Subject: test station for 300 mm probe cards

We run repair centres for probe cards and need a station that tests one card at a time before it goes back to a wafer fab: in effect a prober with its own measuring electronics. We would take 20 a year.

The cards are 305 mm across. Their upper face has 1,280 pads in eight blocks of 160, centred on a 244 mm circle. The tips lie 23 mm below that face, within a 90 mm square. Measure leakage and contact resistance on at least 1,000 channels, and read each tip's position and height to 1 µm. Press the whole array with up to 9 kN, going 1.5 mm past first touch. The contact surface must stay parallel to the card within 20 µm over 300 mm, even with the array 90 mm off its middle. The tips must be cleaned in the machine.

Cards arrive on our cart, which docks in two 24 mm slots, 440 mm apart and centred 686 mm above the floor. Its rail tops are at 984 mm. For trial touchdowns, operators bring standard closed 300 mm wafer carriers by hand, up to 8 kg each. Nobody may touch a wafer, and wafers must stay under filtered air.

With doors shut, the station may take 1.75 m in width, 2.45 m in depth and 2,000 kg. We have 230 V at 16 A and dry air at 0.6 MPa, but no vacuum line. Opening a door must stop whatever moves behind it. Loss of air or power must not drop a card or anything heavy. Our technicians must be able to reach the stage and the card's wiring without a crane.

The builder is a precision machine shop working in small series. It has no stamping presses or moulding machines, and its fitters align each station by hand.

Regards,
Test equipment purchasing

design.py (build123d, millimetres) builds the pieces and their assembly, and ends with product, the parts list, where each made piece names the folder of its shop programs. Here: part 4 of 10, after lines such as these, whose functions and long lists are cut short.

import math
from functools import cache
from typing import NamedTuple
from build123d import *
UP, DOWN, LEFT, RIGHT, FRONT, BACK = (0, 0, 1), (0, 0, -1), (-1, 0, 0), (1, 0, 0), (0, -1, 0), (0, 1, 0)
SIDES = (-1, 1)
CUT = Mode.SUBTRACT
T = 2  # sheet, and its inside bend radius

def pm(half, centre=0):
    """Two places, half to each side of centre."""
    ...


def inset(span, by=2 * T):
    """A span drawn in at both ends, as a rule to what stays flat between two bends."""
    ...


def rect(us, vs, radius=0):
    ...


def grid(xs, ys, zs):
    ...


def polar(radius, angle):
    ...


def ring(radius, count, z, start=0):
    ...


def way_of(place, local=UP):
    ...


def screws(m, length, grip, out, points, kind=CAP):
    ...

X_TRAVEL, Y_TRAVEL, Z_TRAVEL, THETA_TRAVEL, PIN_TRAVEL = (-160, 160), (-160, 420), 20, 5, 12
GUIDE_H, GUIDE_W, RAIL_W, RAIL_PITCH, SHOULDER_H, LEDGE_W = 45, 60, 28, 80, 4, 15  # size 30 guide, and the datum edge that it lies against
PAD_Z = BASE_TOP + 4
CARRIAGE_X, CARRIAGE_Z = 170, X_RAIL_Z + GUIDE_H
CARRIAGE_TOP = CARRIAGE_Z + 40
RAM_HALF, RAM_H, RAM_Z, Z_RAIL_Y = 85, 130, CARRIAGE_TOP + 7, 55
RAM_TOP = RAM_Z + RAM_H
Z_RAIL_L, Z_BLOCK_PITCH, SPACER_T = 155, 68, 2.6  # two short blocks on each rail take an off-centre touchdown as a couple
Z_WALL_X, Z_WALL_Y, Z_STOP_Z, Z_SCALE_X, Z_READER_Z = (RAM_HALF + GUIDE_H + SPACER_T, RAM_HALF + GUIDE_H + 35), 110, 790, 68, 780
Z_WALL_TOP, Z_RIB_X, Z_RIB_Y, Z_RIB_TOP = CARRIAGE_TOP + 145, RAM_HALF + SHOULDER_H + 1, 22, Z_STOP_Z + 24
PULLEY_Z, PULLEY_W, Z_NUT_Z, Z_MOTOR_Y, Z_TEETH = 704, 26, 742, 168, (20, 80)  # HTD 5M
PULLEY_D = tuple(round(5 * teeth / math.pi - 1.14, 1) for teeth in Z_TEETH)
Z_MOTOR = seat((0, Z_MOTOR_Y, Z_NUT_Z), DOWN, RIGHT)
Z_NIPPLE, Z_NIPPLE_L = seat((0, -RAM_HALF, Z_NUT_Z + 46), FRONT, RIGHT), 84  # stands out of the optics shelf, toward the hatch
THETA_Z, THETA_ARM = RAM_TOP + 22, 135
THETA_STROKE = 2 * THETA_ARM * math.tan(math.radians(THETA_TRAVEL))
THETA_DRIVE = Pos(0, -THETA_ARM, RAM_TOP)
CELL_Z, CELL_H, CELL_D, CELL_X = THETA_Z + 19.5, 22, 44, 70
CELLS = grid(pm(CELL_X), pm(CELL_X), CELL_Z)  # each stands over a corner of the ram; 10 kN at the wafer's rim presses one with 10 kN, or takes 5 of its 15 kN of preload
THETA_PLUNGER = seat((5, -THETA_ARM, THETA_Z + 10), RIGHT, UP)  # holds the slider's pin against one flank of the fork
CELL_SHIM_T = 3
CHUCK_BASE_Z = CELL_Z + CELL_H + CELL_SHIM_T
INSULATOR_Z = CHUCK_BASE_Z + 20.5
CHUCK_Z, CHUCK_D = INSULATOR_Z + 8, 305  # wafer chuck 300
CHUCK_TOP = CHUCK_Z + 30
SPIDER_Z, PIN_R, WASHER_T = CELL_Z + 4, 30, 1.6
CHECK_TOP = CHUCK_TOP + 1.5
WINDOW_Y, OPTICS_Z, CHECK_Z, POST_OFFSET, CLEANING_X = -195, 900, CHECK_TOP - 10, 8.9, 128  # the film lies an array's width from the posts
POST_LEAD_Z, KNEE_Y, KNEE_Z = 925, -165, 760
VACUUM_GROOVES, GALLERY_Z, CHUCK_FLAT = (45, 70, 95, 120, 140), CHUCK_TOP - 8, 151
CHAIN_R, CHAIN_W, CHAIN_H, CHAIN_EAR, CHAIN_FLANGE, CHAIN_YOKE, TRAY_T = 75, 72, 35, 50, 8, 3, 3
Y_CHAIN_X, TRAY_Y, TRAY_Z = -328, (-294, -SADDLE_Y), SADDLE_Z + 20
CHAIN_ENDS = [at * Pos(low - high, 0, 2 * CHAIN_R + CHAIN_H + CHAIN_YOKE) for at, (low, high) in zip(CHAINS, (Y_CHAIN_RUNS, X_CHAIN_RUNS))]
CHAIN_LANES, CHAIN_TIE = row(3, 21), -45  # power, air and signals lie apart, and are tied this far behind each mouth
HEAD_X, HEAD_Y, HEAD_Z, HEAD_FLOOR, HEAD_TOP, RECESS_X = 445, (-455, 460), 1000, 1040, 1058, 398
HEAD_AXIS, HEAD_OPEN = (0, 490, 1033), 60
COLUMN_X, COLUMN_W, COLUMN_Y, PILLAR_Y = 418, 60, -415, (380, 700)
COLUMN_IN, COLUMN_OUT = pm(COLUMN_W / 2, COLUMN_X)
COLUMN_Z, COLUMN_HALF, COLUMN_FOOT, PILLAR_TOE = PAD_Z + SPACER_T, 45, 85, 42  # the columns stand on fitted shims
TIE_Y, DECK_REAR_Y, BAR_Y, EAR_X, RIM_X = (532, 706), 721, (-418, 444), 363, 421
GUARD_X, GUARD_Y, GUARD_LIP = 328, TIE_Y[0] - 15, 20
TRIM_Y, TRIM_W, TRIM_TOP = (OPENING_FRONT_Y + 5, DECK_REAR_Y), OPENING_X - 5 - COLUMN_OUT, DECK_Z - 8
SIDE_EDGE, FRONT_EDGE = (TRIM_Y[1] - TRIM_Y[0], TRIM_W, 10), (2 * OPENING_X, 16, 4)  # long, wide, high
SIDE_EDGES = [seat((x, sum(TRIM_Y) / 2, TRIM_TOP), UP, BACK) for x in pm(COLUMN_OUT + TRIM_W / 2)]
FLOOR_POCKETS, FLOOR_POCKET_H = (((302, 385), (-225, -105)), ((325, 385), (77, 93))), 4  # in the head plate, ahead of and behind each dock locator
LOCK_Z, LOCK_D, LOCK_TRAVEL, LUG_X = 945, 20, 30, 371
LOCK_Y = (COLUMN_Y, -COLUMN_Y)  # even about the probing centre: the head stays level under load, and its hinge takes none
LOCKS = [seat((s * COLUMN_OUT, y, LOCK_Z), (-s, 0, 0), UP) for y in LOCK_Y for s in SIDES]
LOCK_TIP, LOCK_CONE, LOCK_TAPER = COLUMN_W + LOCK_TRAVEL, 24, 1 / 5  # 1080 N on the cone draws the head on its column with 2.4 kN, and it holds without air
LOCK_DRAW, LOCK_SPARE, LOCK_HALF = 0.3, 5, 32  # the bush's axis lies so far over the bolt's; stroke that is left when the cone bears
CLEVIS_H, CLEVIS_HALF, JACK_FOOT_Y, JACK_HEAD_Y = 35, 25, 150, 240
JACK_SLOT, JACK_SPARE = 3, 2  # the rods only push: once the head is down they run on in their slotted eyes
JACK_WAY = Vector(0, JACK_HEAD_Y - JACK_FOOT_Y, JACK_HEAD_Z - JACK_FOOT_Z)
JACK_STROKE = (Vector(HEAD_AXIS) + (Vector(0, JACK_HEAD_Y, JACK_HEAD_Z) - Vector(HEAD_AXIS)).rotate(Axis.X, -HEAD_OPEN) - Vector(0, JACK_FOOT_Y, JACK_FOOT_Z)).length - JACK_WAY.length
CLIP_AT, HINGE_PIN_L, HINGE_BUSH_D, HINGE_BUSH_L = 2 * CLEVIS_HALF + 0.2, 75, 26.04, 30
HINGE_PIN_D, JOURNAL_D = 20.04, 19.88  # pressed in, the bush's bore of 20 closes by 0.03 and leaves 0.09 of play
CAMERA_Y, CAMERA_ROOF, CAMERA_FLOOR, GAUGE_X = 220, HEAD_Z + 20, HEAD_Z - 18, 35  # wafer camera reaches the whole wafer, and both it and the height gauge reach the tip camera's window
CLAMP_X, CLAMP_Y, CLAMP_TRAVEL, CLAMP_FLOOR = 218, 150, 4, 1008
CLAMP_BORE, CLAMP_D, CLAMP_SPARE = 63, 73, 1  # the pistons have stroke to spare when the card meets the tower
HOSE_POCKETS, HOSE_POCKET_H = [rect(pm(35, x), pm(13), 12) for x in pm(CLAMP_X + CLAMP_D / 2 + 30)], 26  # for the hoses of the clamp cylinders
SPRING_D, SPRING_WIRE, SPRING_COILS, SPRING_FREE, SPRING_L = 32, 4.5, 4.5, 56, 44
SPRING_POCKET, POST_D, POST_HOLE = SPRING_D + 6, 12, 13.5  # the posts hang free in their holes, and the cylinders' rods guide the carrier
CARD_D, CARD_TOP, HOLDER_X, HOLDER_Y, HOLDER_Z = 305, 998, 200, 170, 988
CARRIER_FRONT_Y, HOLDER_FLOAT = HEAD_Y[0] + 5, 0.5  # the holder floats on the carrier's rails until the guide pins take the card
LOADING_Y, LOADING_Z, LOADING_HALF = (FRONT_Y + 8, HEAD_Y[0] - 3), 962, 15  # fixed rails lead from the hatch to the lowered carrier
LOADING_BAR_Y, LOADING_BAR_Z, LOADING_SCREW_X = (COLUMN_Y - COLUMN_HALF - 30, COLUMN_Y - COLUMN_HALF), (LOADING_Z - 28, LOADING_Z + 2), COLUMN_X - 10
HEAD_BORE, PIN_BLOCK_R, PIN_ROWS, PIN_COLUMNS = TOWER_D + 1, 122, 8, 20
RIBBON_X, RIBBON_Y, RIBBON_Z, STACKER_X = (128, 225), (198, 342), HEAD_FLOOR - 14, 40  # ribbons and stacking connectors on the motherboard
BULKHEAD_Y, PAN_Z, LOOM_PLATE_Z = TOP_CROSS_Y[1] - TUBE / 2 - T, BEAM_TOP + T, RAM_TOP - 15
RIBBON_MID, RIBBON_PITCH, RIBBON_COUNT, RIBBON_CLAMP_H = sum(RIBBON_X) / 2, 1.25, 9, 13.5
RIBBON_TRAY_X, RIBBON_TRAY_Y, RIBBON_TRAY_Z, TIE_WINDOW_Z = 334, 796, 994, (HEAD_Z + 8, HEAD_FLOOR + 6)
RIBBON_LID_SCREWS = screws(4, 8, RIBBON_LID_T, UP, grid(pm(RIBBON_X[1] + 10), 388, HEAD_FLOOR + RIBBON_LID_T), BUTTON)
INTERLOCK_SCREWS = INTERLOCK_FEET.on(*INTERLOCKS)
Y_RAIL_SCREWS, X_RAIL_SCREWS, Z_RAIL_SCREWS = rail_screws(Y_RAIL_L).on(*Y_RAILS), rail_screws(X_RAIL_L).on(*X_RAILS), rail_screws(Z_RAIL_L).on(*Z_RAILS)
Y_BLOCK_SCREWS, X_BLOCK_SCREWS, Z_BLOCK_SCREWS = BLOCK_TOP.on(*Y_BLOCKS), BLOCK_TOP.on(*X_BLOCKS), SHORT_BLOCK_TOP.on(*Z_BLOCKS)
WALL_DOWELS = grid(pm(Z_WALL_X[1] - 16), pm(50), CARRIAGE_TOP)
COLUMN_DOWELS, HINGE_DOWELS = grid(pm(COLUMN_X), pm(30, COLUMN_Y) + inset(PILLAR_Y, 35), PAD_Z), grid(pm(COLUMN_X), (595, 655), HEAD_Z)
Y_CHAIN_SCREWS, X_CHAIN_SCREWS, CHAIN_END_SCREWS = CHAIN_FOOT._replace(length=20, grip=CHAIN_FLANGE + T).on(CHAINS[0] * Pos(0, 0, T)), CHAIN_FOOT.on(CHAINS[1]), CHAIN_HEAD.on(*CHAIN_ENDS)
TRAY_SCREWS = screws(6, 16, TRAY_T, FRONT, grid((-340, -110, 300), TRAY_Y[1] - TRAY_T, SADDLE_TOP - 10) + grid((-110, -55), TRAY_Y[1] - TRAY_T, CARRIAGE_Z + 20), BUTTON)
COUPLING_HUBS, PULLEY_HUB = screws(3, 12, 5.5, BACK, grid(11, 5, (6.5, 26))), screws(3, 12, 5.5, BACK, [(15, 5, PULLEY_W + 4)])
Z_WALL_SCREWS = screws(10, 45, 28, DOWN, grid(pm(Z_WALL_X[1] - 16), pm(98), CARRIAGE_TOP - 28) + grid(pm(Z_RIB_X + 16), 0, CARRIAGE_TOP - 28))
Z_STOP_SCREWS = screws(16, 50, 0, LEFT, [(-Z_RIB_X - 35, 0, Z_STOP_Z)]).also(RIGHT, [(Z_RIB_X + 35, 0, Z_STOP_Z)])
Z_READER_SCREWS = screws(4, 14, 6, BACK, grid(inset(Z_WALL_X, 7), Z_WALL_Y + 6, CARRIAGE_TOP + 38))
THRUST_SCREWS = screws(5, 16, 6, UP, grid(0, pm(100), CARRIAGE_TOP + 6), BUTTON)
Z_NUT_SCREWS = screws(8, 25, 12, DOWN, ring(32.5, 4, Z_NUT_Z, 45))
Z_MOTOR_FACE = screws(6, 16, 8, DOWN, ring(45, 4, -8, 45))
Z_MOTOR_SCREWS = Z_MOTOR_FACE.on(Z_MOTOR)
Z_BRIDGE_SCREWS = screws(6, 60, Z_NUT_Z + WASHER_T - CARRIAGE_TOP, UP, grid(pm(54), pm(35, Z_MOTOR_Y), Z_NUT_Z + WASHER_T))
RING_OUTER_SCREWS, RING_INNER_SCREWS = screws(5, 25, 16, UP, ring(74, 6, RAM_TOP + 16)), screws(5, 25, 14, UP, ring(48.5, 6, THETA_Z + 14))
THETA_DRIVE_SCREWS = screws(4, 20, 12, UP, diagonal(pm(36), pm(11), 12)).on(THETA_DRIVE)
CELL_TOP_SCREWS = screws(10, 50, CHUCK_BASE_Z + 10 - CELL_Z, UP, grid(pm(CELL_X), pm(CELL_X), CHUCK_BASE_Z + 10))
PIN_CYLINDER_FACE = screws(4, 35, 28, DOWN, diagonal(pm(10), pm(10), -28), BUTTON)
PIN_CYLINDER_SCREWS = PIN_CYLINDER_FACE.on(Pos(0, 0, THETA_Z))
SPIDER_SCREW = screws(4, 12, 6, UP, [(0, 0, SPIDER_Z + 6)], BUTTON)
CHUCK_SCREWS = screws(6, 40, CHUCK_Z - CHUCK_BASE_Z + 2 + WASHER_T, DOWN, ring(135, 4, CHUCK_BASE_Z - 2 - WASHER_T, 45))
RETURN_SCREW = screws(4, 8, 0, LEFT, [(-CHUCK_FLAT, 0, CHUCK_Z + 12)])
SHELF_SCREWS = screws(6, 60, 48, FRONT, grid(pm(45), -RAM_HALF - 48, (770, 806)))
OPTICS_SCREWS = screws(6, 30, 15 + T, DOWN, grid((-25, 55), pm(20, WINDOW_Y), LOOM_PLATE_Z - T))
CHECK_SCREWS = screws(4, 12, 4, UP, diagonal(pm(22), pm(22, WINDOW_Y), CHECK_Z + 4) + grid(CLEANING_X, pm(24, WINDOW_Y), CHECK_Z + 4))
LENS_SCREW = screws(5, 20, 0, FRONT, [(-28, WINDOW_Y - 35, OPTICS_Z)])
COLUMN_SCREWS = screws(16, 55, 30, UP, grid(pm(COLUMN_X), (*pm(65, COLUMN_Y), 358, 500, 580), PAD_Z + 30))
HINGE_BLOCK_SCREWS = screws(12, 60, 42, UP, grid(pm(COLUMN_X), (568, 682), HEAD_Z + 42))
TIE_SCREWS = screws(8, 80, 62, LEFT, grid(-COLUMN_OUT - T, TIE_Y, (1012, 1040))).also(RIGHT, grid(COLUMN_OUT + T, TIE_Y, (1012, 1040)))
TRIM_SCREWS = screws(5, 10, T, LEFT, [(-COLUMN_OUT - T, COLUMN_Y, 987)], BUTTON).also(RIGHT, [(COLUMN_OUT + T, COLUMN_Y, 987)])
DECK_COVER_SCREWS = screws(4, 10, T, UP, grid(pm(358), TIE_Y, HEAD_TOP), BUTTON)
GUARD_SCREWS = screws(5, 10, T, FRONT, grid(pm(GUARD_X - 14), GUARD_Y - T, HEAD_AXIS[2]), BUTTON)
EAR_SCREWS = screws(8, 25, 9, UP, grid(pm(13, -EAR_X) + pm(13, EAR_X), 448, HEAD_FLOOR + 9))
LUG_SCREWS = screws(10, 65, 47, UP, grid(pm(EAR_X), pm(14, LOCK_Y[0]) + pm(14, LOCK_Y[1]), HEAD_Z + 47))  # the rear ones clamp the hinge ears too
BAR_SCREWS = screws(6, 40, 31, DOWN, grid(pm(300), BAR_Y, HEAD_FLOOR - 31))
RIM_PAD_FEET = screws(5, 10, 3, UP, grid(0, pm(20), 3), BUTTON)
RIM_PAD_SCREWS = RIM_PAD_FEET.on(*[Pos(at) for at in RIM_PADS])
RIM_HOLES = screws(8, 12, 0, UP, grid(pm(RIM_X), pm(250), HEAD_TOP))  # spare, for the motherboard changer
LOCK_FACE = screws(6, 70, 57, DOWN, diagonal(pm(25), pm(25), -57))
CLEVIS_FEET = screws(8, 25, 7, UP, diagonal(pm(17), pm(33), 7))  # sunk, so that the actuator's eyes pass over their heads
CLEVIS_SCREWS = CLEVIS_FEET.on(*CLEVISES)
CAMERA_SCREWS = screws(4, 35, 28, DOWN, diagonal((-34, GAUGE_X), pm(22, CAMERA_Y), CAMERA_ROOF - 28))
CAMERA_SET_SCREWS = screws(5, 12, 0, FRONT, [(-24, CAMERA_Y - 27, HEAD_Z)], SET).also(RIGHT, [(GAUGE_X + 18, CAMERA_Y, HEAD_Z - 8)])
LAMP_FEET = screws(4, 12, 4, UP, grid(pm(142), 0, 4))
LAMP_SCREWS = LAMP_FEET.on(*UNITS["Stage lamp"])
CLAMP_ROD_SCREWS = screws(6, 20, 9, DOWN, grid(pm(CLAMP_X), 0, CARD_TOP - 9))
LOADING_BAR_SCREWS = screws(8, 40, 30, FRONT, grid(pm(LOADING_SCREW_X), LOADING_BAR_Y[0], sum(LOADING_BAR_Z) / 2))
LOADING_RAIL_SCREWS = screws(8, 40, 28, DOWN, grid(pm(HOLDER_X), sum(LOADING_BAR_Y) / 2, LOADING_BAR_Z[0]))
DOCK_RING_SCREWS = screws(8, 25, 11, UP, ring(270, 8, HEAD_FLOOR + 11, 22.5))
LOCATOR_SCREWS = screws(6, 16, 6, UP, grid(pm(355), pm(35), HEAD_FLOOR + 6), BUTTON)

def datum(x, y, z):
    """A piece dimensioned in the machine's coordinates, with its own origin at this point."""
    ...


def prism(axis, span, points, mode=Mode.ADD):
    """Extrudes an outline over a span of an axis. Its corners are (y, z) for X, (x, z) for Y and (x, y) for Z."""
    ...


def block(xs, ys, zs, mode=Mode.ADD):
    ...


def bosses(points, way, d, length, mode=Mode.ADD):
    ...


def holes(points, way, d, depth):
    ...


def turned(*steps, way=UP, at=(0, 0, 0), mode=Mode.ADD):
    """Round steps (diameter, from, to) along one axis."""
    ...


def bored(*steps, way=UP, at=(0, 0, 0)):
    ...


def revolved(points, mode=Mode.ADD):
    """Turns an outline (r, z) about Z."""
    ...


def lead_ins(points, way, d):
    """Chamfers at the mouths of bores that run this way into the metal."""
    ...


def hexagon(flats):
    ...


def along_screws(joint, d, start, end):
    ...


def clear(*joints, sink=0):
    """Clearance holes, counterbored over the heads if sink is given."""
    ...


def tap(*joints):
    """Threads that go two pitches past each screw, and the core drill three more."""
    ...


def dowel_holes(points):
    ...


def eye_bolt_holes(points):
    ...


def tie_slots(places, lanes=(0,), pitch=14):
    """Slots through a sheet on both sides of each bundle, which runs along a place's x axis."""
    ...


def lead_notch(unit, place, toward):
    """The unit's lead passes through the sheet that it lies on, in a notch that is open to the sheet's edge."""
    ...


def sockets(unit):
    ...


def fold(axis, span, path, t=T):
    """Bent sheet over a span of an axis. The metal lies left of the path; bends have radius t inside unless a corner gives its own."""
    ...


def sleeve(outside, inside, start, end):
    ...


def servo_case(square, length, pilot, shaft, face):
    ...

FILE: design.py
def make_y_chain_arm():
    (x, y, z), back = CHAIN_ENDS[0].position, Y_CHAIN_X - CHAIN_EAR - 2 * TRAY_T
    with BuildPart() as p, datum(x, y, z):
        fold("Y", (TRAY_Y[0] + 10, TRAY_Y[0] + 70), [(x + CHAIN_EAR + 2, z + TRAY_T), (back, z + TRAY_T), (back, TRAY_Z), (back + 36, TRAY_Z)], TRAY_T)
        block((x - CHAIN_EAR, x + CHAIN_EAR + 2), (y - 22, TRAY_Y[0] + 10), (z, z + TRAY_T))
        clear(CHAIN_END_SCREWS)
        tie_slots([CHAIN_ENDS[0] * Pos(CHAIN_TIE, 0, 0)], CHAIN_LANES, CHAIN_LANES[-1])
    return p.part


def make_x_chain_arm():
    x, y, z = CHAIN_ENDS[1].position
    with BuildPart() as p, datum(x, y, z):
        fold("X", (x - 57, x + 22), [(TRAY_Y[1], CARRIAGE_Z + 5), (TRAY_Y[1], z + TRAY_T), (y - CHAIN_EAR - 2, z + TRAY_T)], TRAY_T)
        clear(CHAIN_END_SCREWS, TRAY_SCREWS)
        tie_slots([CHAIN_ENDS[1] * Pos(CHAIN_TIE, 0, 0)], CHAIN_LANES, CHAIN_LANES[-1])
    return p.part


# ---------------------------------------------------------------- lift, theta and chuck

@cache
def make_lift_wall():
    half = [(Z_WALL_Y, CARRIAGE_TOP), (Z_WALL_Y, CARRIAGE_TOP + 50), (RAM_HALF + 3, Z_WALL_TOP)]
    with BuildPart() as p, datum(Z_WALL_X[0], 0, CARRIAGE_TOP):
        prism("X", Z_WALL_X, half + [(-y, z) for y, z in half[::-1]])
        block((Z_RIB_X, Z_WALL_X[0]), pm(Z_RIB_Y), (CARRIAGE_TOP, Z_RIB_TOP))  # braces the wall, and carries the stop screw right up to the ram
        clear(Z_BLOCK_SCREWS, sink=10)
        along_screws(Z_STOP_SCREWS, 26, -45, 0)
        tap(Z_WALL_SCREWS, Z_STOP_SCREWS, Z_READER_SCREWS)
        dowel_holes(WALL_DOWELS)
    return p.part


@cache
def make_lift_spacer():
    """Ground at assembly to the gap that is measured between the blocks and their wall."""
    xs, low = (Z_WALL_X[0] - SPACER_T, Z_WALL_X[0]), Z_WALL_TOP - 110
    with BuildPart() as p, datum(Z_WALL_X[0], 0, CARRIAGE_TOP):
        prism("X", xs, rect(pm(RAM_HALF + 2), (low, Z_WALL_TOP), 3))
        prism("X", xs, rect(pm(Z_RIB_Y + 1), (CARRIAGE_TOP, Z_RIB_TOP + 1), 2), CUT)
        clear(Z_BLOCK_SCREWS)
    return p.part


def make_ram():
    """Its four corners are lapped level with the theta ring, which only centres the plate: the probing force goes straight down through them."""
    land = RAM_HALF + SHOULDER_H
    with BuildPart() as p, datum(0, 0, RAM_Z):
        prism("Z", (RAM_Z, THETA_Z), rect(pm(RAM_HALF), pm(RAM_HALF), 6))
        block(pm(land), pm(Z_RAIL_Y - RAIL_W / 2), (RAM_Z, THETA_Z))  # the rails lie against its edges
        bored((136, RAM_Z, Z_NUT_Z - 6), (82, RAM_Z, Z_NUT_Z + 12), (50.05, RAM_Z, RAM_TOP), (80, RAM_TOP - 8, RAM_TOP), (128, RAM_TOP - 1, RAM_TOP), (165.5, RAM_TOP, THETA_Z))
        bored((6.8, 0, RAM_HALF - 20), (8, 0, 10), way=BACK, at=Z_NIPPLE.position)  # grease gallery to the ball nut, M8
        lead_ins([(0, 0, Z_NUT_Z + 12)], UP, 50.05)
        prism("Y", (0, RAM_HALF), rect(pm(62), (RAM_Z - 20, Z_NUT_Z - 6), 10.5), CUT)  # belt
        for s in SIDES:  # the stop screws run in these slots
            prism("X", (s * (RAM_HALF - 12), s * land), rect(pm(8.5), (Z_STOP_Z - Z_TRAVEL - 8, Z_STOP_Z + 8), 8.5), CUT)
        tap(Z_RAIL_SCREWS, Z_NUT_SCREWS, RING_OUTER_SCREWS, SHELF_SCREWS)
    return p.part


def make_z_ball_screw():
    with BuildPart() as p, datum(0, 0, CARRIAGE_TOP):
        turned((25, CARRIAGE_Z + 1, PULLEY_Z + PULLEY_W), (32, PULLEY_Z + PULLEY_W, RAM_TOP - 11))
        prism("X", (8.5, 13), rect(pm(4), (PULLEY_Z - 3, PULLEY_Z + 22), 4), CUT)
    return p.part


def make_z_ball_nut():
    with BuildPart() as p, datum(0, 0, Z_NUT_Z):
        turned((80, Z_NUT_Z, Z_NUT_Z + 12), (50, Z_NUT_Z, Z_NUT_Z + 58))
        bored((32.1, Z_NUT_Z, Z_NUT_Z + 58))
        holes([Z_NIPPLE.position], BACK, 4, RAM_HALF)  # grease port
        clear(Z_NUT_SCREWS)
    return p.part

def make_lift_nipple():
    nipple = make_grease_nipple()
    with BuildPart() as p:
        turned((8, -7, 0), (11, 0, Z_NIPPLE_L))
        add(Pos(0, 0, Z_NIPPLE_L) * nipple)
        bored((3, -7, Z_NIPPLE_L))
    return p.part


def make_pulley_key():
    with BuildPart() as p:
        prism("X", (8.5, 15.5), rect(pm(4), (-3, 22), 4))
    return p.part


def belt_grooves(k):
    holes(ring(PULLEY_D[k] / 2 - 0.6, Z_TEETH[k], 0, 180 / Z_TEETH[k]), UP, 3.1, PULLEY_W)


def make_lift_pulley():
    hub = CARRIAGE_TOP - PULLEY_Z
    with BuildPart() as p:
        turned((36, hub, 0), (133, -1, 0), (PULLEY_D[1], 0, PULLEY_W))  # this flange guides the belt from below, the motor pulley's hub from above
        belt_grooves(1)
        bored((25, hub, PULLEY_W))
        block((0, 15.8), pm(4), (hub, PULLEY_W), CUT)
    return p.part


def make_motor_pulley():
    with BuildPart() as p:
        turned((PULLEY_D[0], 0, PULLEY_W), (42, PULLEY_W, PULLEY_W + 8))
        belt_grooves(0)
        bored((19, -1, PULLEY_W + 8))
        block((0, 21), pm(0.5), (-1, PULLEY_W + 8), CUT)
        clear(PULLEY_HUB, sink=15)
        tap(PULLEY_HUB)
    return p.part


def make_lift_belt():
    with BuildPart() as p:
        for grow, mode in ((2.2, Mode.ADD), (0, CUT)):
            small, large = (d / 2 + grow for d in PULLEY_D)
            lean = math.degrees(math.asin((large - small) / Z_MOTOR_Y))
            (a, b), (c, d) = polar(large, lean), polar(small, lean)
            with BuildSketch():
                Circle(large)
                Polygon((a, b), (c, Z_MOTOR_Y + d), (-c, Z_MOTOR_Y + d), (-a, b), align=None)
                with Locations((0, Z_MOTOR_Y)):
                    Circle(small)
            extrude(amount=25, mode=mode)
    return p.part


def make_thrust_bearing_outer():
    with BuildPart() as p:
        sleeve(57, 38.1, -28, 0)
    return p.part


def make_thrust_bearing_inner():
    with BuildPart() as p:
        sleeve(38, 25, -28, 0)
    return p.part


def make_thrust_lock_nut():
    with BuildPart() as p:
        sleeve(37, 25, -10, 0)
    return p.part


def make_thrust_cap():
    with BuildPart() as p, datum(0, 0, CARRIAGE_TOP):
        prism("Z", (CARRIAGE_TOP, CARRIAGE_TOP + 6), rect(pm(36), pm(110), 8))
        bored((46, CARRIAGE_TOP, CARRIAGE_TOP + 6))
        clear(THRUST_SCREWS)
    return p.part


def make_motor_bridge():
    with BuildPart() as p, datum(0, Z_MOTOR_Y, CARRIAGE_TOP):
        block(pm(62), pm(46, Z_MOTOR_Y), (CARRIAGE_TOP, Z_NUT_Z))
        block(pm(45), pm(46, Z_MOTOR_Y), (CARRIAGE_TOP, Z_NUT_Z - 10), CUT)
        holes([Z_MOTOR.position], DOWN, 70, 10)
        lead_ins([Z_MOTOR.position], DOWN, 70)
        along_screws(Z_BRIDGE_SCREWS, 8.5, 0, Z_BRIDGE_SCREWS.grip)  # the bridge is drawn back to tension the belt
        tap(Z_MOTOR_SCREWS)
    return p.part


def make_lift_motor():
    with BuildPart() as p:
        servo_case(80, 148, 70, 19, Z_MOTOR_FACE)
        sockets("Lift motor")
    return p.part


def make_lift_motor_shaft():
    with BuildPart() as p:
        turned((19, -20, 35))
    return p.part


def make_z_scale():
    with BuildPart() as p, datum(Z_SCALE_X, RAM_HALF, Z_READER_Z):
        block(pm(9, Z_SCALE_X), (RAM_HALF, RAM_HALF + 3), pm(30, Z_READER_Z - Z_TRAVEL / 2))
    return p.part


def make_z_reader():
    with BuildPart() as p, datum(Z_SCALE_X, RAM_HALF, Z_READER_Z):
        block(pm(9, Z_SCALE_X), (RAM_HALF + 4, Z_WALL_Y + 6), pm(18, Z_READER_Z))
        prism("Y", (Z_WALL_Y, Z_WALL_Y + 6), [(Z_SCALE_X, Z_READER_Z + 18), (Z_SCALE_X, Z_READER_Z - 18), (Z_WALL_X[0], CARRIAGE_TOP + 25), (Z_WALL_X[1], CARRIAGE_TOP + 25),
                                              (Z_WALL_X[1], CARRIAGE_TOP + 50)])
        clear(Z_READER_SCREWS)
        sockets("Z reader")
    return p.part


def make_theta_ring_outer():
    with BuildPart() as p, datum(0, 0, RAM_TOP):
        sleeve(165, 124.1, RAM_TOP, THETA_Z)
        clear(RING_OUTER_SCREWS, sink=6)
    return p.part


def make_theta_ring_inner():
    with BuildPart() as p, datum(0, 0, RAM_TOP):
        sleeve(124, 80, RAM_TOP, THETA_Z)
        tap(RING_INNER_SCREWS)
    return p.part


def make_theta_plate():
    with BuildPart() as p, datum(0, 0, THETA_Z):
        prism("Z", (THETA_Z, CELL_Z), rect(pm(CELL_X + 25), pm(CELL_X + 25), 25))
        revolved(rect((60, 83), (THETA_Z, THETA_Z + 1)), CUT)  # clears the outer ring
        prism("Z", (THETA_Z, CELL_Z), rect(pm(16), (-THETA_ARM - 12, 0), 4))
        prism("Z", (THETA_Z, CELL_Z), rect(pm(5.02), (-THETA_ARM - 20, -THETA_ARM + 10), 5.02), CUT)
        fillet([e for e in p.edges().filter_by(Axis.Z) if abs(abs(e.center().X) - 16) < 0.01 and e.center().Y > -110], 8)
        clear(RING_INNER_SCREWS, sink=12)
        holes(CELLS, DOWN, CELL_TOP_SCREWS.m, CELL_Z - THETA_Z)  # M10
        holes([THETA_PLUNGER.position], RIGHT, 8, 12)  # M8
        tap(PIN_CYLINDER_SCREWS)
        bored((11, THETA_Z, CELL_Z))
        prism("Z", (THETA_Z, CELL_Z), rect(pm(8), (-57, -16), 6.5), CUT)  # hoses of the pin cylinder
    return p.part


def make_theta_plunger():
    with BuildPart() as p:
        turned((3.5, 0, 1.5), (8, 1.5, 23.5))
        prism("Z", (20, 23.5), hexagon(4), CUT)
    return p.part


def make_theta_actuator():
    with BuildPart() as p:
        block((-44, 60), pm(17), (0, 18))
        block(pm(15 + THETA_STROKE / 2), pm(17), (4, 18), CUT)
        bosses(grid(-30, pm(8), 11), RIGHT, 6, 60)
        prism("X", (60, 110), rect(pm(21), (0, 42), 4))
        clear(THETA_DRIVE_SCREWS.on(THETA_DRIVE.inverse()), sink=6)
        sockets("Theta actuator")
    return p.part


def make_theta_slider():
    with BuildPart() as p:
        block(pm(15), pm(15), (5, 20))
        turned((10, 20, 40))
        holes(grid(-15, pm(8), 11), RIGHT, 6.05, 30)
    return p.part


@cache
def make_load_cell():
    with BuildPart() as p:
        sleeve(CELL_D, 10.5, 0, CELL_H)
        sockets("Load cell")
    return p.part


@cache
def make_cell_shim():
    """Ground at assembly until the chuck's top runs parallel to the stage's travel."""
    with BuildPart() as p:
        sleeve(CELL_D, 10.5, 0, CELL_SHIM_T)
    return p.part


def chuck_disc(d, zs, pin_hole):
    revolved([(0, zs[0]), (d / 2 - 0.5, zs[0]), (d / 2, zs[0] + 0.5), (d / 2, zs[1] - 0.5), (d / 2 - 0.5, zs[1]), (0, zs[1])])
    holes(ring(PIN_R, 3, zs[0], 90), UP, pin_hole, zs[1] - zs[0])


def make_chuck_base():
    with BuildPart() as p, datum(0, 0, CHUCK_BASE_Z):
        chuck_disc(300, (CHUCK_BASE_Z, INSULATOR_Z), 5)
        clear(CELL_TOP_SCREWS, sink=10.5)
        along_screws(CHUCK_SCREWS, 10, 0, CHUCK_SCREWS.grip)
    return p.part


def make_chuck_insulator():
    with BuildPart() as p, datum(0, 0, INSULATOR_Z):
        chuck_disc(300, (INSULATOR_Z, CHUCK_Z), 6)
        along_screws(CHUCK_SCREWS, 8, 0, CHUCK_SCREWS.grip)
    return p.part


def make_chuck():
    with BuildPart() as p, datum(0, 0, CHUCK_Z):
        chuck_disc(CHUCK_D, (CHUCK_Z, CHUCK_TOP), 4.2)
        for r in VACUUM_GROOVES:
            revolved(rect(pm(0.75, r), (CHUCK_TOP - 0.6, CHUCK_TOP)), CUT)
        holes(grid(VACUUM_GROOVES, 0, CHUCK_TOP), DOWN, 1.2, CHUCK_TOP - GALLERY_Z)
        bored((4.2, VACUUM_GROOVES[0] - 4, CHUCK_FLAT), (5, CHUCK_FLAT - 8, CHUCK_FLAT), way=RIGHT, at=(0, 0, GALLERY_Z))
        for s in SIDES:  # flats for the vacuum fitting and the return lead
            block((s * CHUCK_FLAT, s * CHUCK_D), pm(30), (CHUCK_Z, CHUCK_TOP - 2), CUT)
        tap(CHUCK_SCREWS, RETURN_SCREW)
    return p.part


def make_vacuum_fitting():
    with BuildPart() as p:
        turned((5, -4, 0), (9, 0, 16))
        bored((2.5, -4, 4), (4, 4, 16))
    return p.part


@cache
def make_insulating_bush():
    with BuildPart() as p:
        turned((15, -2, 0), (9.8, -21, -2))
        bored((6.4, -21, 0))
    return p.part


@cache
def make_chuck_washer():
    with BuildPart() as p:
        sleeve(12, 6.4, 0, WASHER_T)
    return p.part


def make_pin_cylinder():
    with BuildPart() as p:
        prism("Z", (-28, 0), rect(pm(14.5), pm(14.5), 3))
        bored((16, -23, PIN_TRAVEL - 17), (8.05, -10, 0))
        clear(PIN_CYLINDER_FACE)
        block(pm(9), (-36, -14), (-28, -20))  # port block
        sockets("Pin cylinder")
    return p.part


def make_pin_cylinder_rod():
    top = SPIDER_Z - THETA_Z
    with BuildPart() as p:
        turned((15.95, -23, -17), (8, -17, top))
        bored((4, top - 9, top))
    return p.part


def make_pin_spider():
    with BuildPart() as p, datum(0, 0, SPIDER_Z):
        chuck_disc(2 * PIN_R + 12, (SPIDER_Z, SPIDER_Z + 6), 3)
        clear(SPIDER_SCREW)
    return p.part


@cache
def make_lift_pin():
    tip = CHUCK_TOP - SPIDER_Z - 6.5
    with BuildPart() as p:
        revolved([(0, -5.5), (1.1, -5.5), (1.5, -5.1), (1.5, -1.5), (1.1, -1.5), (1.1, 0), (2, 0), (2, tip, 1), (0, tip)])
    return p.part


def make_optics_shelf():
    front = WINDOW_Y - 38
    with BuildPart() as p, datum(0, -RAM_HALF, RAM_TOP):
        prism("X", (-62, 80), [(-RAM_HALF, RAM_TOP), (front, RAM_TOP), (front, LOOM_PLATE_Z), (KNEE_Y, LOOM_PLATE_Z), (KNEE_Y, KNEE_Z), (-RAM_HALF, KNEE_Z)])
        clear(SHELF_SCREWS, sink=40)
        holes([Z_NIPPLE.position], FRONT, 13, Z_NIPPLE_L)
        clear(OPTICS_SCREWS)
        tap(THETA_DRIVE_SCREWS)
    return p.part


def make_optics_housing():
    arm = CLEANING_X + 20
    with BuildPart() as p, datum(0, WINDOW_Y, RAM_TOP):
        prism("Y", pm(33, WINDOW_Y), [(-40, RAM_TOP), (72, RAM_TOP), (72, OPTICS_Z, 12), (arm, OPTICS_Z), (arm, CHECK_Z), (-40, CHECK_Z)])
        prism("Z", (OPTICS_Z - 10, CHECK_Z), rect(pm(16), pm(16, WINDOW_Y), 8.5), CUT)
        holes([(-40, WINDOW_Y, OPTICS_Z)], RIGHT, 30.05, 28)
        holes(grid(pm(POST_OFFSET), WINDOW_Y, POST_LEAD_Z), FRONT, 7, 33)  # a post's lead passes on each side of the line of sight
        tap(OPTICS_SCREWS, CHECK_SCREWS, LENS_SCREW)
    return p.part


@cache
def make_prism():
    with BuildPart() as p:
        Box(20, 20, 20)
    return p.part


def lens(unit, light_at):
    turned((30, 0, 80), (25.4, 80, 84))
    turned((12, 0, 25), (18, 25, 50), way=LEFT, at=(0, 0, light_at))
    sockets(unit)


def make_microscope_lens():
    with BuildPart() as p:
        lens("Microscope lens", 62)
    return p.part


def camera(unit):
    prism("Z", (0, 42), rect(pm(14.5), pm(14.5), 2))
    bored((25.4, 0, 6))
    sockets(unit)


def make_tip_camera():
    with BuildPart() as p:
        camera("Tip camera")
    return p.part


def make_check_plate():
    """Lies 1 under its posts and window, so that the neighbours of the probe under test touch nothing."""
    with BuildPart() as p, datum(0, WINDOW_Y, CHECK_Z):
        prism("Z", (CHECK_Z, CHECK_TOP - 1), rect(pm(30), pm(30, WINDOW_Y), 3))
        bored((7, 0, 6), (2.8, 6, 8), (3.6, 8, 9), at=(0, WINDOW_Y, CHECK_Z))
        holes(grid(pm(POST_OFFSET), WINDOW_Y, CHECK_Z), UP, 3.1, 9)
        clear(CHECK_SCREWS, sink=5)
    return p.part


def make_window():
    with BuildPart() as p:
        turned((3.56, -2, 0))
    return p.part


@cache
def make_post_collar():
    with BuildPart() as p:
        sleeve(3, 1.04, 0, 10)
    return p.part


@cache
def make_contact_post():
    with BuildPart() as p:
        turned((1, -4, 10))
    return p.part


def make_cleaning_block():
    with BuildPart() as p, datum(CLEANING_X, WINDOW_Y, CHECK_Z):
        block(pm(19, CLEANING_X), pm(31, WINDOW_Y), (CHECK_Z, CHECK_TOP - 0.5))
        clear(CHECK_SCREWS, sink=6)
    return p.part


def make_cleaning_film():
    with BuildPart() as p:
        block(pm(18), pm(18), (-0.5, 0))
    return p.part


# ---------------------------------------------------------------- columns and head plate

def lock_seats(*places):
    """The reamed guide of a lock bolt, and the threads for its cylinder."""
    for at in places:
        holes([at.position], way_of(at), LOCK_D, COLUMN_W)
        lead_ins([at.position], way_of(at), LOCK_D)
    tap(LOCK_FACE.on(*places))


@cache
def make_front_column():
    half = [(COLUMN_FOOT, COLUMN_Z, 0), (COLUMN_FOOT, PAD_Z + 30, 0), (COLUMN_HALF, PAD_Z + 30, 6), (COLUMN_HALF, HEAD_Z, 0)]
    with BuildPart() as p, datum(COLUMN_X, COLUMN_Y, PAD_Z):
        prism("X", (COLUMN_IN, COLUMN_OUT), [(COLUMN_Y + y, z, r) for y, z, r in half] + [(COLUMN_Y - y, z, r) for y, z, r in half[::-1]])
        lock_seats(LOCKS[1])
        clear(COLUMN_SCREWS)
        dowel_holes(COLUMN_DOWELS)
        tap(TRIM_SCREWS, INTERLOCK_SCREWS)
        tap(LOADING_BAR_SCREWS.also(BACK, [(LOADING_SCREW_X, 2 * COLUMN_Y - LOADING_BAR_Y[0], sum(LOADING_BAR_Z) / 2)]))  # on both faces, so that it serves left and right
    return p.part


@cache
def make_rear_pillar():
    front, rear = PILLAR_Y
    with BuildPart() as p, datum(COLUMN_X, front, PAD_Z):
        prism("X", (COLUMN_IN, COLUMN_OUT), [(front - PILLAR_TOE, COLUMN_Z), (rear, COLUMN_Z), (rear, HEAD_Z), (front, HEAD_Z), (front, PAD_Z + 30, 6), (front - PILLAR_TOE, PAD_Z + 30)])
        prism("X", (COLUMN_IN, COLUMN_OUT), rect(inset(PILLAR_Y, 70), (PAD_Z + 30, HEAD_Z - 80), 20), CUT)
        lock_seats(Pos(2 * COLUMN_X, 0, 0) * LOCKS[2], LOCKS[3])  # on both faces, so that it serves left and right
        clear(COLUMN_SCREWS)
        tap(HINGE_BLOCK_SCREWS)
        dowel_holes(COLUMN_DOWELS + HINGE_DOWELS)
    return p.part


def column_shim(ys):
    """Ground at assembly until the tower's face is parallel to the chuck. Its slots let it slide out once the column's screws are slack."""
    prism("Z", (PAD_Z, COLUMN_Z), rect((COLUMN_IN, COLUMN_OUT), ys, 3))
    for places, half in (([at.position for at in COLUMN_SCREWS.seats], 9), (COLUMN_DOWELS, 5)):
        for x, y, _ in places:
            if x > 0 and ys[0] < y < ys[1]:
                prism("Z", (PAD_Z, COLUMN_Z), rect((x - half, x + COLUMN_W), pm(half, y), half), CUT)


@cache
def make_column_shim():
    with BuildPart() as p, datum(COLUMN_X, COLUMN_Y, PAD_Z + SPACER_T / 2):
        column_shim(pm(COLUMN_FOOT, COLUMN_Y))
    return p.part


@cache
def make_pillar_shim():
    with BuildPart() as p, datum(COLUMN_X, PILLAR_Y[0], PAD_Z + SPACER_T / 2):
        column_shim((PILLAR_Y[0] - PILLAR_TOE, PILLAR_Y[1] - 4))
    return p.part


@cache
def make_hinge_block():
    nose = HEAD_AXIS[1] - 25
    with BuildPart() as p, datum(COLUMN_X, HEAD_AXIS[1], HEAD_Z):
        prism("X", (COLUMN_IN, COLUMN_OUT), [(nose, HEAD_Z), (DECK_REAR_Y, HEAD_Z), (DECK_REAR_Y, HEAD_TOP), (nose, HEAD_TOP, 25)])
        bored((26, COLUMN_IN, COLUMN_OUT), way=RIGHT, at=HEAD_AXIS)
        dowel_holes(HINGE_DOWELS)
        clear(HINGE_BLOCK_SCREWS, sink=16)
        clear(TIE_SCREWS)
    return p.part


@cache
def make_hinge_bush():
    half = HINGE_BUSH_L / 2
    with BuildPart() as p:
        revolved([(10.5, -half), (12.5, -half), (HINGE_BUSH_D / 2, 2 - half), (HINGE_BUSH_D / 2, half - 2), (12.5, half), (10.5, half), (10, half - 0.5), (10, 0.5 - half)])
        bored((21.6, -2, 2))  # grease groove
    return p.part


@cache
def make_hinge_pin():
    outlet = HINGE_BUSH_L / 2 - 1
    with BuildPart() as p:
        turned((JOURNAL_D, 0, HINGE_BUSH_L), (HINGE_PIN_D, HINGE_BUSH_L, HINGE_PIN_L))
        rims = p.edges().filter_by(GeomType.CIRCLE).sort_by(Axis.Z)
        chamfer([rims[0], rims[-1]], 1)
        bored((5, outlet - 4, HINGE_PIN_L), (6, HINGE_PIN_L - 9, HINGE_PIN_L))
        holes([(0, 0, outlet)], RIGHT, 2.6, 11)
    return p.part


@cache
def make_grease_nipple():
    with BuildPart() as p:  # DIN 71412 A
        revolved([(0, -5.5), (3, -5.5), (3, 3), (2, 5.5), (3.25, 7.5), (3.25, 8.5), (1.8, 10.5), (0, 10.5)])
        prism("Z", (0, 3), hexagon(7))
        bored((1.5, -5.5, 10.5))
    return p.part


@cache
def make_hinge_ear():
    front, (y, z) = LOCK_Y[1] - 32, HEAD_AXIS[1:]
    with BuildPart() as p, datum(EAR_X, y, HEAD_FLOOR):
        prism("X", pm(24.5, EAR_X), [(front, HEAD_FLOOR), (y - 23, HEAD_FLOOR, 6.5), (y - 23, z - 25, 23), (y + 25, z - 25, 25), (y + 25, HEAD_TOP, 25), (front, HEAD_TOP)])
        bored((20, 0, COLUMN_IN), way=RIGHT, at=HEAD_AXIS)
        clear(EAR_SCREWS, LUG_SCREWS, sink=11)
    return p.part


@cache
def make_deck_tie():
    with BuildPart() as p, datum(0, TIE_Y[0], HEAD_Z):
        block(pm(COLUMN_IN), pm(15, TIE_Y[0]), (HEAD_Z, HEAD_TOP - T))
        tap(TIE_SCREWS, DECK_COVER_SCREWS, LAMP_SCREWS, GUARD_SCREWS)
        for x in pm(RIBBON_MID):  # ribbons
            prism("Y", pm(15, TIE_Y[0]), rect(pm(55, x), TIE_WINDOW_Z, 8.5), CUT)
    return p.part


def make_deck_cover():
    with BuildPart() as p, datum(0, TIE_Y[0], HEAD_TOP - T):
        block(pm(COLUMN_IN - 1), (TIE_Y[0] - 8, DECK_REAR_Y), (HEAD_TOP - T, HEAD_TOP))
        clear(DECK_COVER_SCREWS)
    return p.part


def make_hinge_guard():
    """Its lip is the narrow strip ahead of the deck cover, and its floor shuts the gap behind the head."""
    low, front, top = HEAD_Z - 2 * T, HEAD_Y[1] + 3, HEAD_TOP
    with BuildPart() as p, datum(0, GUARD_Y, HEAD_Z):
        fold("X", pm(COLUMN_IN - 3), [(front, low), (GUARD_Y, low), (GUARD_Y, top), (GUARD_Y - GUARD_LIP, top)])
        for s in SIDES:  # the hinge ears turn here
            block((s * GUARD_X, s * COLUMN_IN), (front, GUARD_Y), (TIE_WINDOW_Z[0] - T, top), CUT)
        prism("Y", (GUARD_Y - T, GUARD_Y), rect(pm(GUARD_X - 28), inset(TIE_WINDOW_Z, -T), 5), CUT)  # ribbons
        clear(GUARD_SCREWS)
    return p.part


def deck_trim(s):
    path = [(s * (COLUMN_OUT + TRIM_W), TRIM_TOP), (s * COLUMN_OUT, TRIM_TOP), (s * COLUMN_OUT, LOCK_Z + LOCK_HALF + 2)]
    fold("Y", TRIM_Y, path[::s])
    lead_notch("Side edge", SIDE_EDGES[s > 0], (s, 0, 0))
    clear(TIE_SCREWS, TRIM_SCREWS)


def make_left_deck_trim():
    with BuildPart() as p, datum(-COLUMN_OUT, 0, HEAD_TOP):
        deck_trim(-1)
    return p.part


def make_right_deck_trim():
    with BuildPart() as p, datum(COLUMN_OUT, 0, HEAD_TOP):
        deck_trim(1)
    return p.part


def switching_edge(unit, length, width, height):
    prism("X", pm(length / 2), [(-width / 2, 0), (width / 2, 0), (width / 2, height, 3), (-width / 2, height, 3)])
    sockets(unit)


@cache
def make_side_edge():
    with BuildPart() as p:
        switching_edge("Side edge", *SIDE_EDGE)
    return p.part


def make_front_edge():
    with BuildPart() as p:
        switching_edge("Front edge", *FRONT_EDGE)
    return p.part


def ribbon_ways(ys, zs):
    for s in SIDES:
        prism("Z", zs, rect(sorted(s * x for x in RIBBON_X), ys, 5), CUT)


def make_head_plate():
    with BuildPart() as p, datum(0, 0, HEAD_Z):
        block(pm(HEAD_X), HEAD_Y, (HEAD_Z, HEAD_TOP))
        block(pm(RECESS_X), HEAD_Y, (HEAD_FLOOR, HEAD_TOP), CUT)
        bored((HEAD_BORE, HEAD_Z, HEAD_FLOOR))
        for ys, pocket, guide in ((pm(CLAMP_Y), SPRING_POCKET, POST_HOLE), (0, CLAMP_D + 0.2, 14)):  # clamp springs and cylinders
            holes(grid(pm(CLAMP_X), ys, CLAMP_FLOOR), UP, pocket, HEAD_FLOOR - CLAMP_FLOOR)
            holes(grid(pm(CLAMP_X), ys, HEAD_Z), UP, guide, CLAMP_FLOOR - HEAD_Z)
        prism("Z", (HEAD_Z, CAMERA_ROOF), rect((-210, 95), (CAMERA_Y - 30, CAMERA_Y + 60), 12), CUT)  # wafer camera
        ribbon_ways((RIBBON_Y[0], HEAD_Y[1] + 10), (RIBBON_Z, HEAD_FLOOR))
        for corners in HOSE_POCKETS:
            prism("Z", (HEAD_Z, HEAD_Z + HOSE_POCKET_H), corners, CUT)
        for xs, ys in FLOOR_POCKETS:
            for s in SIDES:
                prism("Z", (HEAD_FLOOR - FLOOR_POCKET_H, HEAD_FLOOR), rect(sorted(s * x for x in xs), ys, 6.5), CUT)
        clear(LUG_SCREWS, BAR_SCREWS, sink=9)
        tap(EAR_SCREWS, CLEVIS_SCREWS, DOCK_RING_SCREWS, LOCATOR_SCREWS, RIM_PAD_SCREWS, RIM_HOLES, CAMERA_SCREWS, RIBBON_LID_SCREWS)
        eye_bolt_holes(grid(pm(RIM_X), pm(330), HEAD_TOP))
    return p.part


def make_camera_block():
    with BuildPart() as p, datum(0, CAMERA_Y, CAMERA_ROOF):
        prism("Z", (CAMERA_FLOOR, CAMERA_ROOF), rect((-42, GAUGE_X + 18), pm(27, CAMERA_Y), 3))
        prism("Z", (CAMERA_FLOOR, HEAD_Z + 10), rect(pm(14), pm(14, CAMERA_Y), 6.5), CUT)
        holes([(-42, CAMERA_Y, HEAD_Z)], RIGHT, 30.05, 26)
        holes([(-42, CAMERA_Y, HEAD_Z)], RIGHT, 14, 36)
        holes([(GAUGE_X, CAMERA_Y, CAMERA_FLOOR)], UP, 12, CAMERA_ROOF - CAMERA_FLOOR)
        prism("Z", (CAMERA_ROOF - 18, CAMERA_ROOF), rect((GAUGE_X - 9, GAUGE_X + 30), pm(9, CAMERA_Y), 9), CUT)  # the gauge's lead
        clear(CAMERA_SCREWS, sink=10)
        tap(CAMERA_SET_SCREWS._replace(length=14))
    return p.part


def make_wafer_lens():
    with BuildPart() as p:
        lens("Wafer lens", 50)
    return p.part


def make_wafer_camera():
    with BuildPart() as p:
        camera("Wafer camera")
    return p.part


def make_height_gauge():
    with BuildPart() as p:
        turned((8, 0, 0.5), (11.98, 0.5, 32), (8, 32, 39))
        sockets("Height gauge")
    return p.part


def make_stage_lamp():
    with BuildPart() as p:
        prism("Z", (0, 4), rect(pm(150), pm(10), 3))
        prism("X", pm(134), [(-10, 0), (10, 0), (10, 11, 5), (-10, 11, 5)])
        clear(LAMP_FEET)
        sockets("Stage lamp")
    return p.part


@cache
def make_rim_pad():
    """The motherboard changer's arm sets down on these."""
    with BuildPart() as p:
        prism("Z", (0, 3), rect(pm(19), pm(32), 3))
        clear(RIM_PAD_FEET)
    return p.part


def make_front_bar():
    with BuildPart() as p, datum(0, BAR_Y[0], HEAD_FLOOR):
        prism("X", pm(345), [(BAR_Y[0] - 29, HEAD_FLOOR), (BAR_Y[0] + 29, HEAD_FLOOR), (BAR_Y[0] + 29, HEAD_TOP, 3), (BAR_Y[0] - 29, HEAD_TOP, 3)])
        tap(BAR_SCREWS)
    return p.part


def make_rear_bar():
    with BuildPart() as p, datum(0, BAR_Y[1], HEAD_FLOOR):
        block(pm(336), pm(16, BAR_Y[1]), (HEAD_FLOOR, HEAD_TOP))
        tap(BAR_SCREWS)
    return p.part


@cache
def make_lug_cap():
    with BuildPart() as p, datum(LUG_X, COLUMN_Y, HEAD_FLOOR):
        prism("Z", (HEAD_FLOOR, HEAD_TOP), rect(pm(24, LUG_X), pm(32, COLUMN_Y), 6))
        clear(LUG_SCREWS, sink=11)
    return p.part


@cache
def make_lock_lug():
    with BuildPart() as p, datum(LUG_X, COLUMN_Y, HEAD_Z):
        prism("X", (EAR_X - 12, LUG_X + 15), [(COLUMN_Y - 25, HEAD_Z), (COLUMN_Y - 25, LOCK_Z - 27, 15), (COLUMN_Y + 25, LOCK_Z - 27, 15), (COLUMN_Y + 25, HEAD_Z)])
        holes([(COLUMN_IN, COLUMN_Y, LOCK_Z + LOCK_DRAW)], LEFT, 28, 40)
        tap(LUG_SCREWS)
    return p.part


def lock_cone(z):
    """The radius of a lock bolt's cone, this far from its cylinder."""
    return LOCK_D / 2 - 0.02 - (z - LOCK_TIP + LOCK_CONE) * LOCK_TAPER / 2


@cache
def make_lock_bush():
    mouth, end = pm(15, COLUMN_OUT - LUG_X)
    with BuildPart() as p:
        revolved([(lock_cone(mouth) + LOCK_DRAW, mouth), (14.015, mouth), (14.015, end - 2), (13.5, end), (lock_cone(end) + LOCK_DRAW, end)])
    return p.part


@cache
def make_lock_bolt():
    back, root = LOCK_TRAVEL + 3, LOCK_TIP - LOCK_CONE
    with BuildPart() as p:
        revolved([(0, back), (lock_cone(root) - 1, back), (lock_cone(root), back + 1), (lock_cone(root), root), (lock_cone(LOCK_TIP - 2), LOCK_TIP - 2), (6.5, LOCK_TIP), (0, LOCK_TIP)])
        block(pm(1.75), pm(10), (LOCK_TIP - 2, LOCK_TIP), CUT)  # screwdriver
        tap(screws(8, 12, 0, DOWN, [(0, 0, back)]))
    return p.part


@cache
def make_lock_cylinder():
    with BuildPart() as p:
        prism("Z", (-64, 0), rect(pm(LOCK_HALF), pm(LOCK_HALF), 4))
        bored((50, -25 - LOCK_TRAVEL, LOCK_SPARE - 15), (16.05, -15, 0))
        clear(LOCK_FACE, sink=7)
        sockets("Lock cylinder")
    return p.part


@cache
def make_lock_rod():
    with BuildPart() as p:
        turned((49.95, -25, -15), (16, -15, LOCK_TRAVEL + 3), (8, 0, LOCK_TRAVEL + 15))
    return p.part


@cache
def make_clevis():
    with BuildPart() as p:
        block(pm(30), pm(44), (0, 12))
        prism("X", pm(CLEVIS_HALF), [(-25, 0), (25, 0), (25, 12), (16, 12, 8.5), (16, CLEVIS_H + 16, 16), (-16, CLEVIS_H + 16, 16), (-16, 12, 8.5), (-25, 12)])
        block(pm(15.2), pm(30), (12, 60), CUT)
        holes([(-30, 0, CLEVIS_H)], RIGHT, 12, 60)
        clear(CLEVIS_FEET, sink=5)
    return p.part


@cache
def make_clevis_pin():
    end = CLIP_AT + 4.8
    with BuildPart() as p:
        revolved([(0, -3), (7, -3), (7.5, -2.5), (7.5, 0), (5.98, 0), (5.98, end - 1), (5, end), (0, end)])
        revolved(rect((4.5, 6), (CLIP_AT, CLIP_AT + 1.15)), CUT)  # DIN 6799, size 9
    return p.part


@cache
def make_clevis_clip():
    with BuildPart() as p:
        sleeve(18.5, 9, 0, 1.1)
        block((0, 10), pm(3.8), (0, 1.1), CUT)
    return p.part

@cache
def make_head_actuator():
    with BuildPart() as p:
        prism("X", pm(15), [(-15, -15, 15), (15, -15, 15), (15, 40), (-15, 40)])
        prism("Z", (40, 100), rect(pm(29), (-95, 29), 20))
        turned((50, 100, JACK_WAY.length - 45))
        turned((56, 100, 230), at=(0, -64, 0))
        bored((40, 120 - JACK_SPARE, 140 + JACK_STROKE), (28.1, 120, JACK_WAY.length))
        holes([(-15, 0, 0)], RIGHT, 12.06, 30)
        sockets("Head actuator")
    return p.part


@cache
def make_head_actuator_rod():
    with BuildPart() as p:
        turned((39.9, 120, 140), (28, 140, JACK_WAY.length), (30, JACK_WAY.length - 20, JACK_WAY.length + 16))
        prism("X", pm(16), rect(pm(6.03), (JACK_WAY.length - 6.03, JACK_WAY.length + JACK_SLOT + 6.03), 6.03), CUT)
    return p.part


# ---------------------------------------------------------------- card clamp

def make_card_carrier():
    outer, rail, way, low = CLAMP_X + 17, HOLDER_X + 20, HOLDER_X + HOLDER_FLOAT, HOLDER_Z - 6
    plate = [(rail, CARRIER_FRONT_Y, 3), (outer, -HOLDER_Y - 20, 0), (outer, HOLDER_Y + 20, 10)]
    pocket = [(way + 12, CARRIER_FRONT_Y - 20, 0), (way, CARRIER_FRONT_Y + 40, 0), (way, HOLDER_Y + HOLDER_FLOAT, 8)]  # flared at its mouth
    with BuildPart() as p, datum(0, 0, CARD_TOP):
        for half, z, mode in ((plate, low, Mode.ADD), (pocket, HOLDER_Z, CUT)):
            prism("Z", (z, CARD_TOP), half + [(-x, y, r) for x, y, r in half[::-1]], mode)
        prism("Z", (low, CARD_TOP), rect(pm(HOLDER_X - 15), (CARRIER_FRONT_Y - 20, HOLDER_Y - 12), 12), CUT)
        holes(grid(pm(CLAMP_X), pm(CLAMP_Y), low), UP, 8, CARD_TOP - low)
        clear(CLAMP_ROD_SCREWS, sink=7)
    return p.part


def make_loading_bar():
    with BuildPart() as p, datum(0, LOADING_BAR_Y[1], LOADING_BAR_Z[0]):
        block(pm(HEAD_X), LOADING_BAR_Y, LOADING_BAR_Z)
        for x in pm(HOLDER_X):  # the rails lie in these grooves
            block(pm(LOADING_HALF + 0.05, x), LOADING_BAR_Y, (LOADING_Z, LOADING_BAR_Z[1]), CUT)
        clear(LOADING_BAR_SCREWS, LOADING_RAIL_SCREWS)
    return p.part


@cache
def make_loading_rail():
    """Flared and tapped at both ends, so that it serves left and right."""
    (front, rear), ledge, way, outer = LOADING_Y, HOLDER_Z - CLAMP_TRAVEL, HOLDER_X + 2 * HOLDER_FLOAT, HOLDER_X + LOADING_HALF
    with BuildPart() as p, datum(HOLDER_X, (front + rear) / 2, LOADING_Z):
        block(pm(LOADING_HALF, HOLDER_X), LOADING_Y, (LOADING_Z, ledge - 0.2))
        prism("Z", (LOADING_Z, ledge + 8), [(way + 5, front), (outer, front), (outer, rear), (way + 5, rear), (way, rear - 25), (way, front + 25)])
        tap(LOADING_RAIL_SCREWS.also(DOWN, [(HOLDER_X, front + rear - sum(LOADING_BAR_Y) / 2, LOADING_BAR_Z[0])]))
    return p.part


@cache
def make_clamp_post():
    under = CLAMP_FLOOR + SPRING_L - CARD_TOP
    with BuildPart() as p:
        turned((8, -14, -2.5), (6.2, -2.5, 0), (POST_D, 0, under), (SPRING_D - 2 * SPRING_WIRE - 1, under - 3, under), (SPRING_D + 2, under, under + 5))
        holes(grid(pm(8), 0, under + 5), DOWN, 3, 3)  # pin spanner
    return p.part


@cache
def make_clamp_spring():
    with BuildPart() as p:
        sleeve(SPRING_D, SPRING_D - 2 * SPRING_WIRE, 0, SPRING_L)
    return p.part


@cache
def make_clamp_cylinder():
    with BuildPart() as p:
        turned((CLAMP_D, 0, HEAD_FLOOR - CLAMP_FLOOR))
        bored((CLAMP_BORE, 14 - CLAMP_TRAVEL, 24 + CLAMP_SPARE), (12.05, 0, 14))
        sockets("Clamp cylinder")
    return p.part


@cache
def make_clamp_rod():
    with BuildPart() as p:
        turned((CLAMP_BORE - 0.05, 14, 24), (12, CARD_TOP - CLAMP_FLOOR, 14))
        bored((6, CARD_TOP - CLAMP_FLOOR, 4))
    return p.part
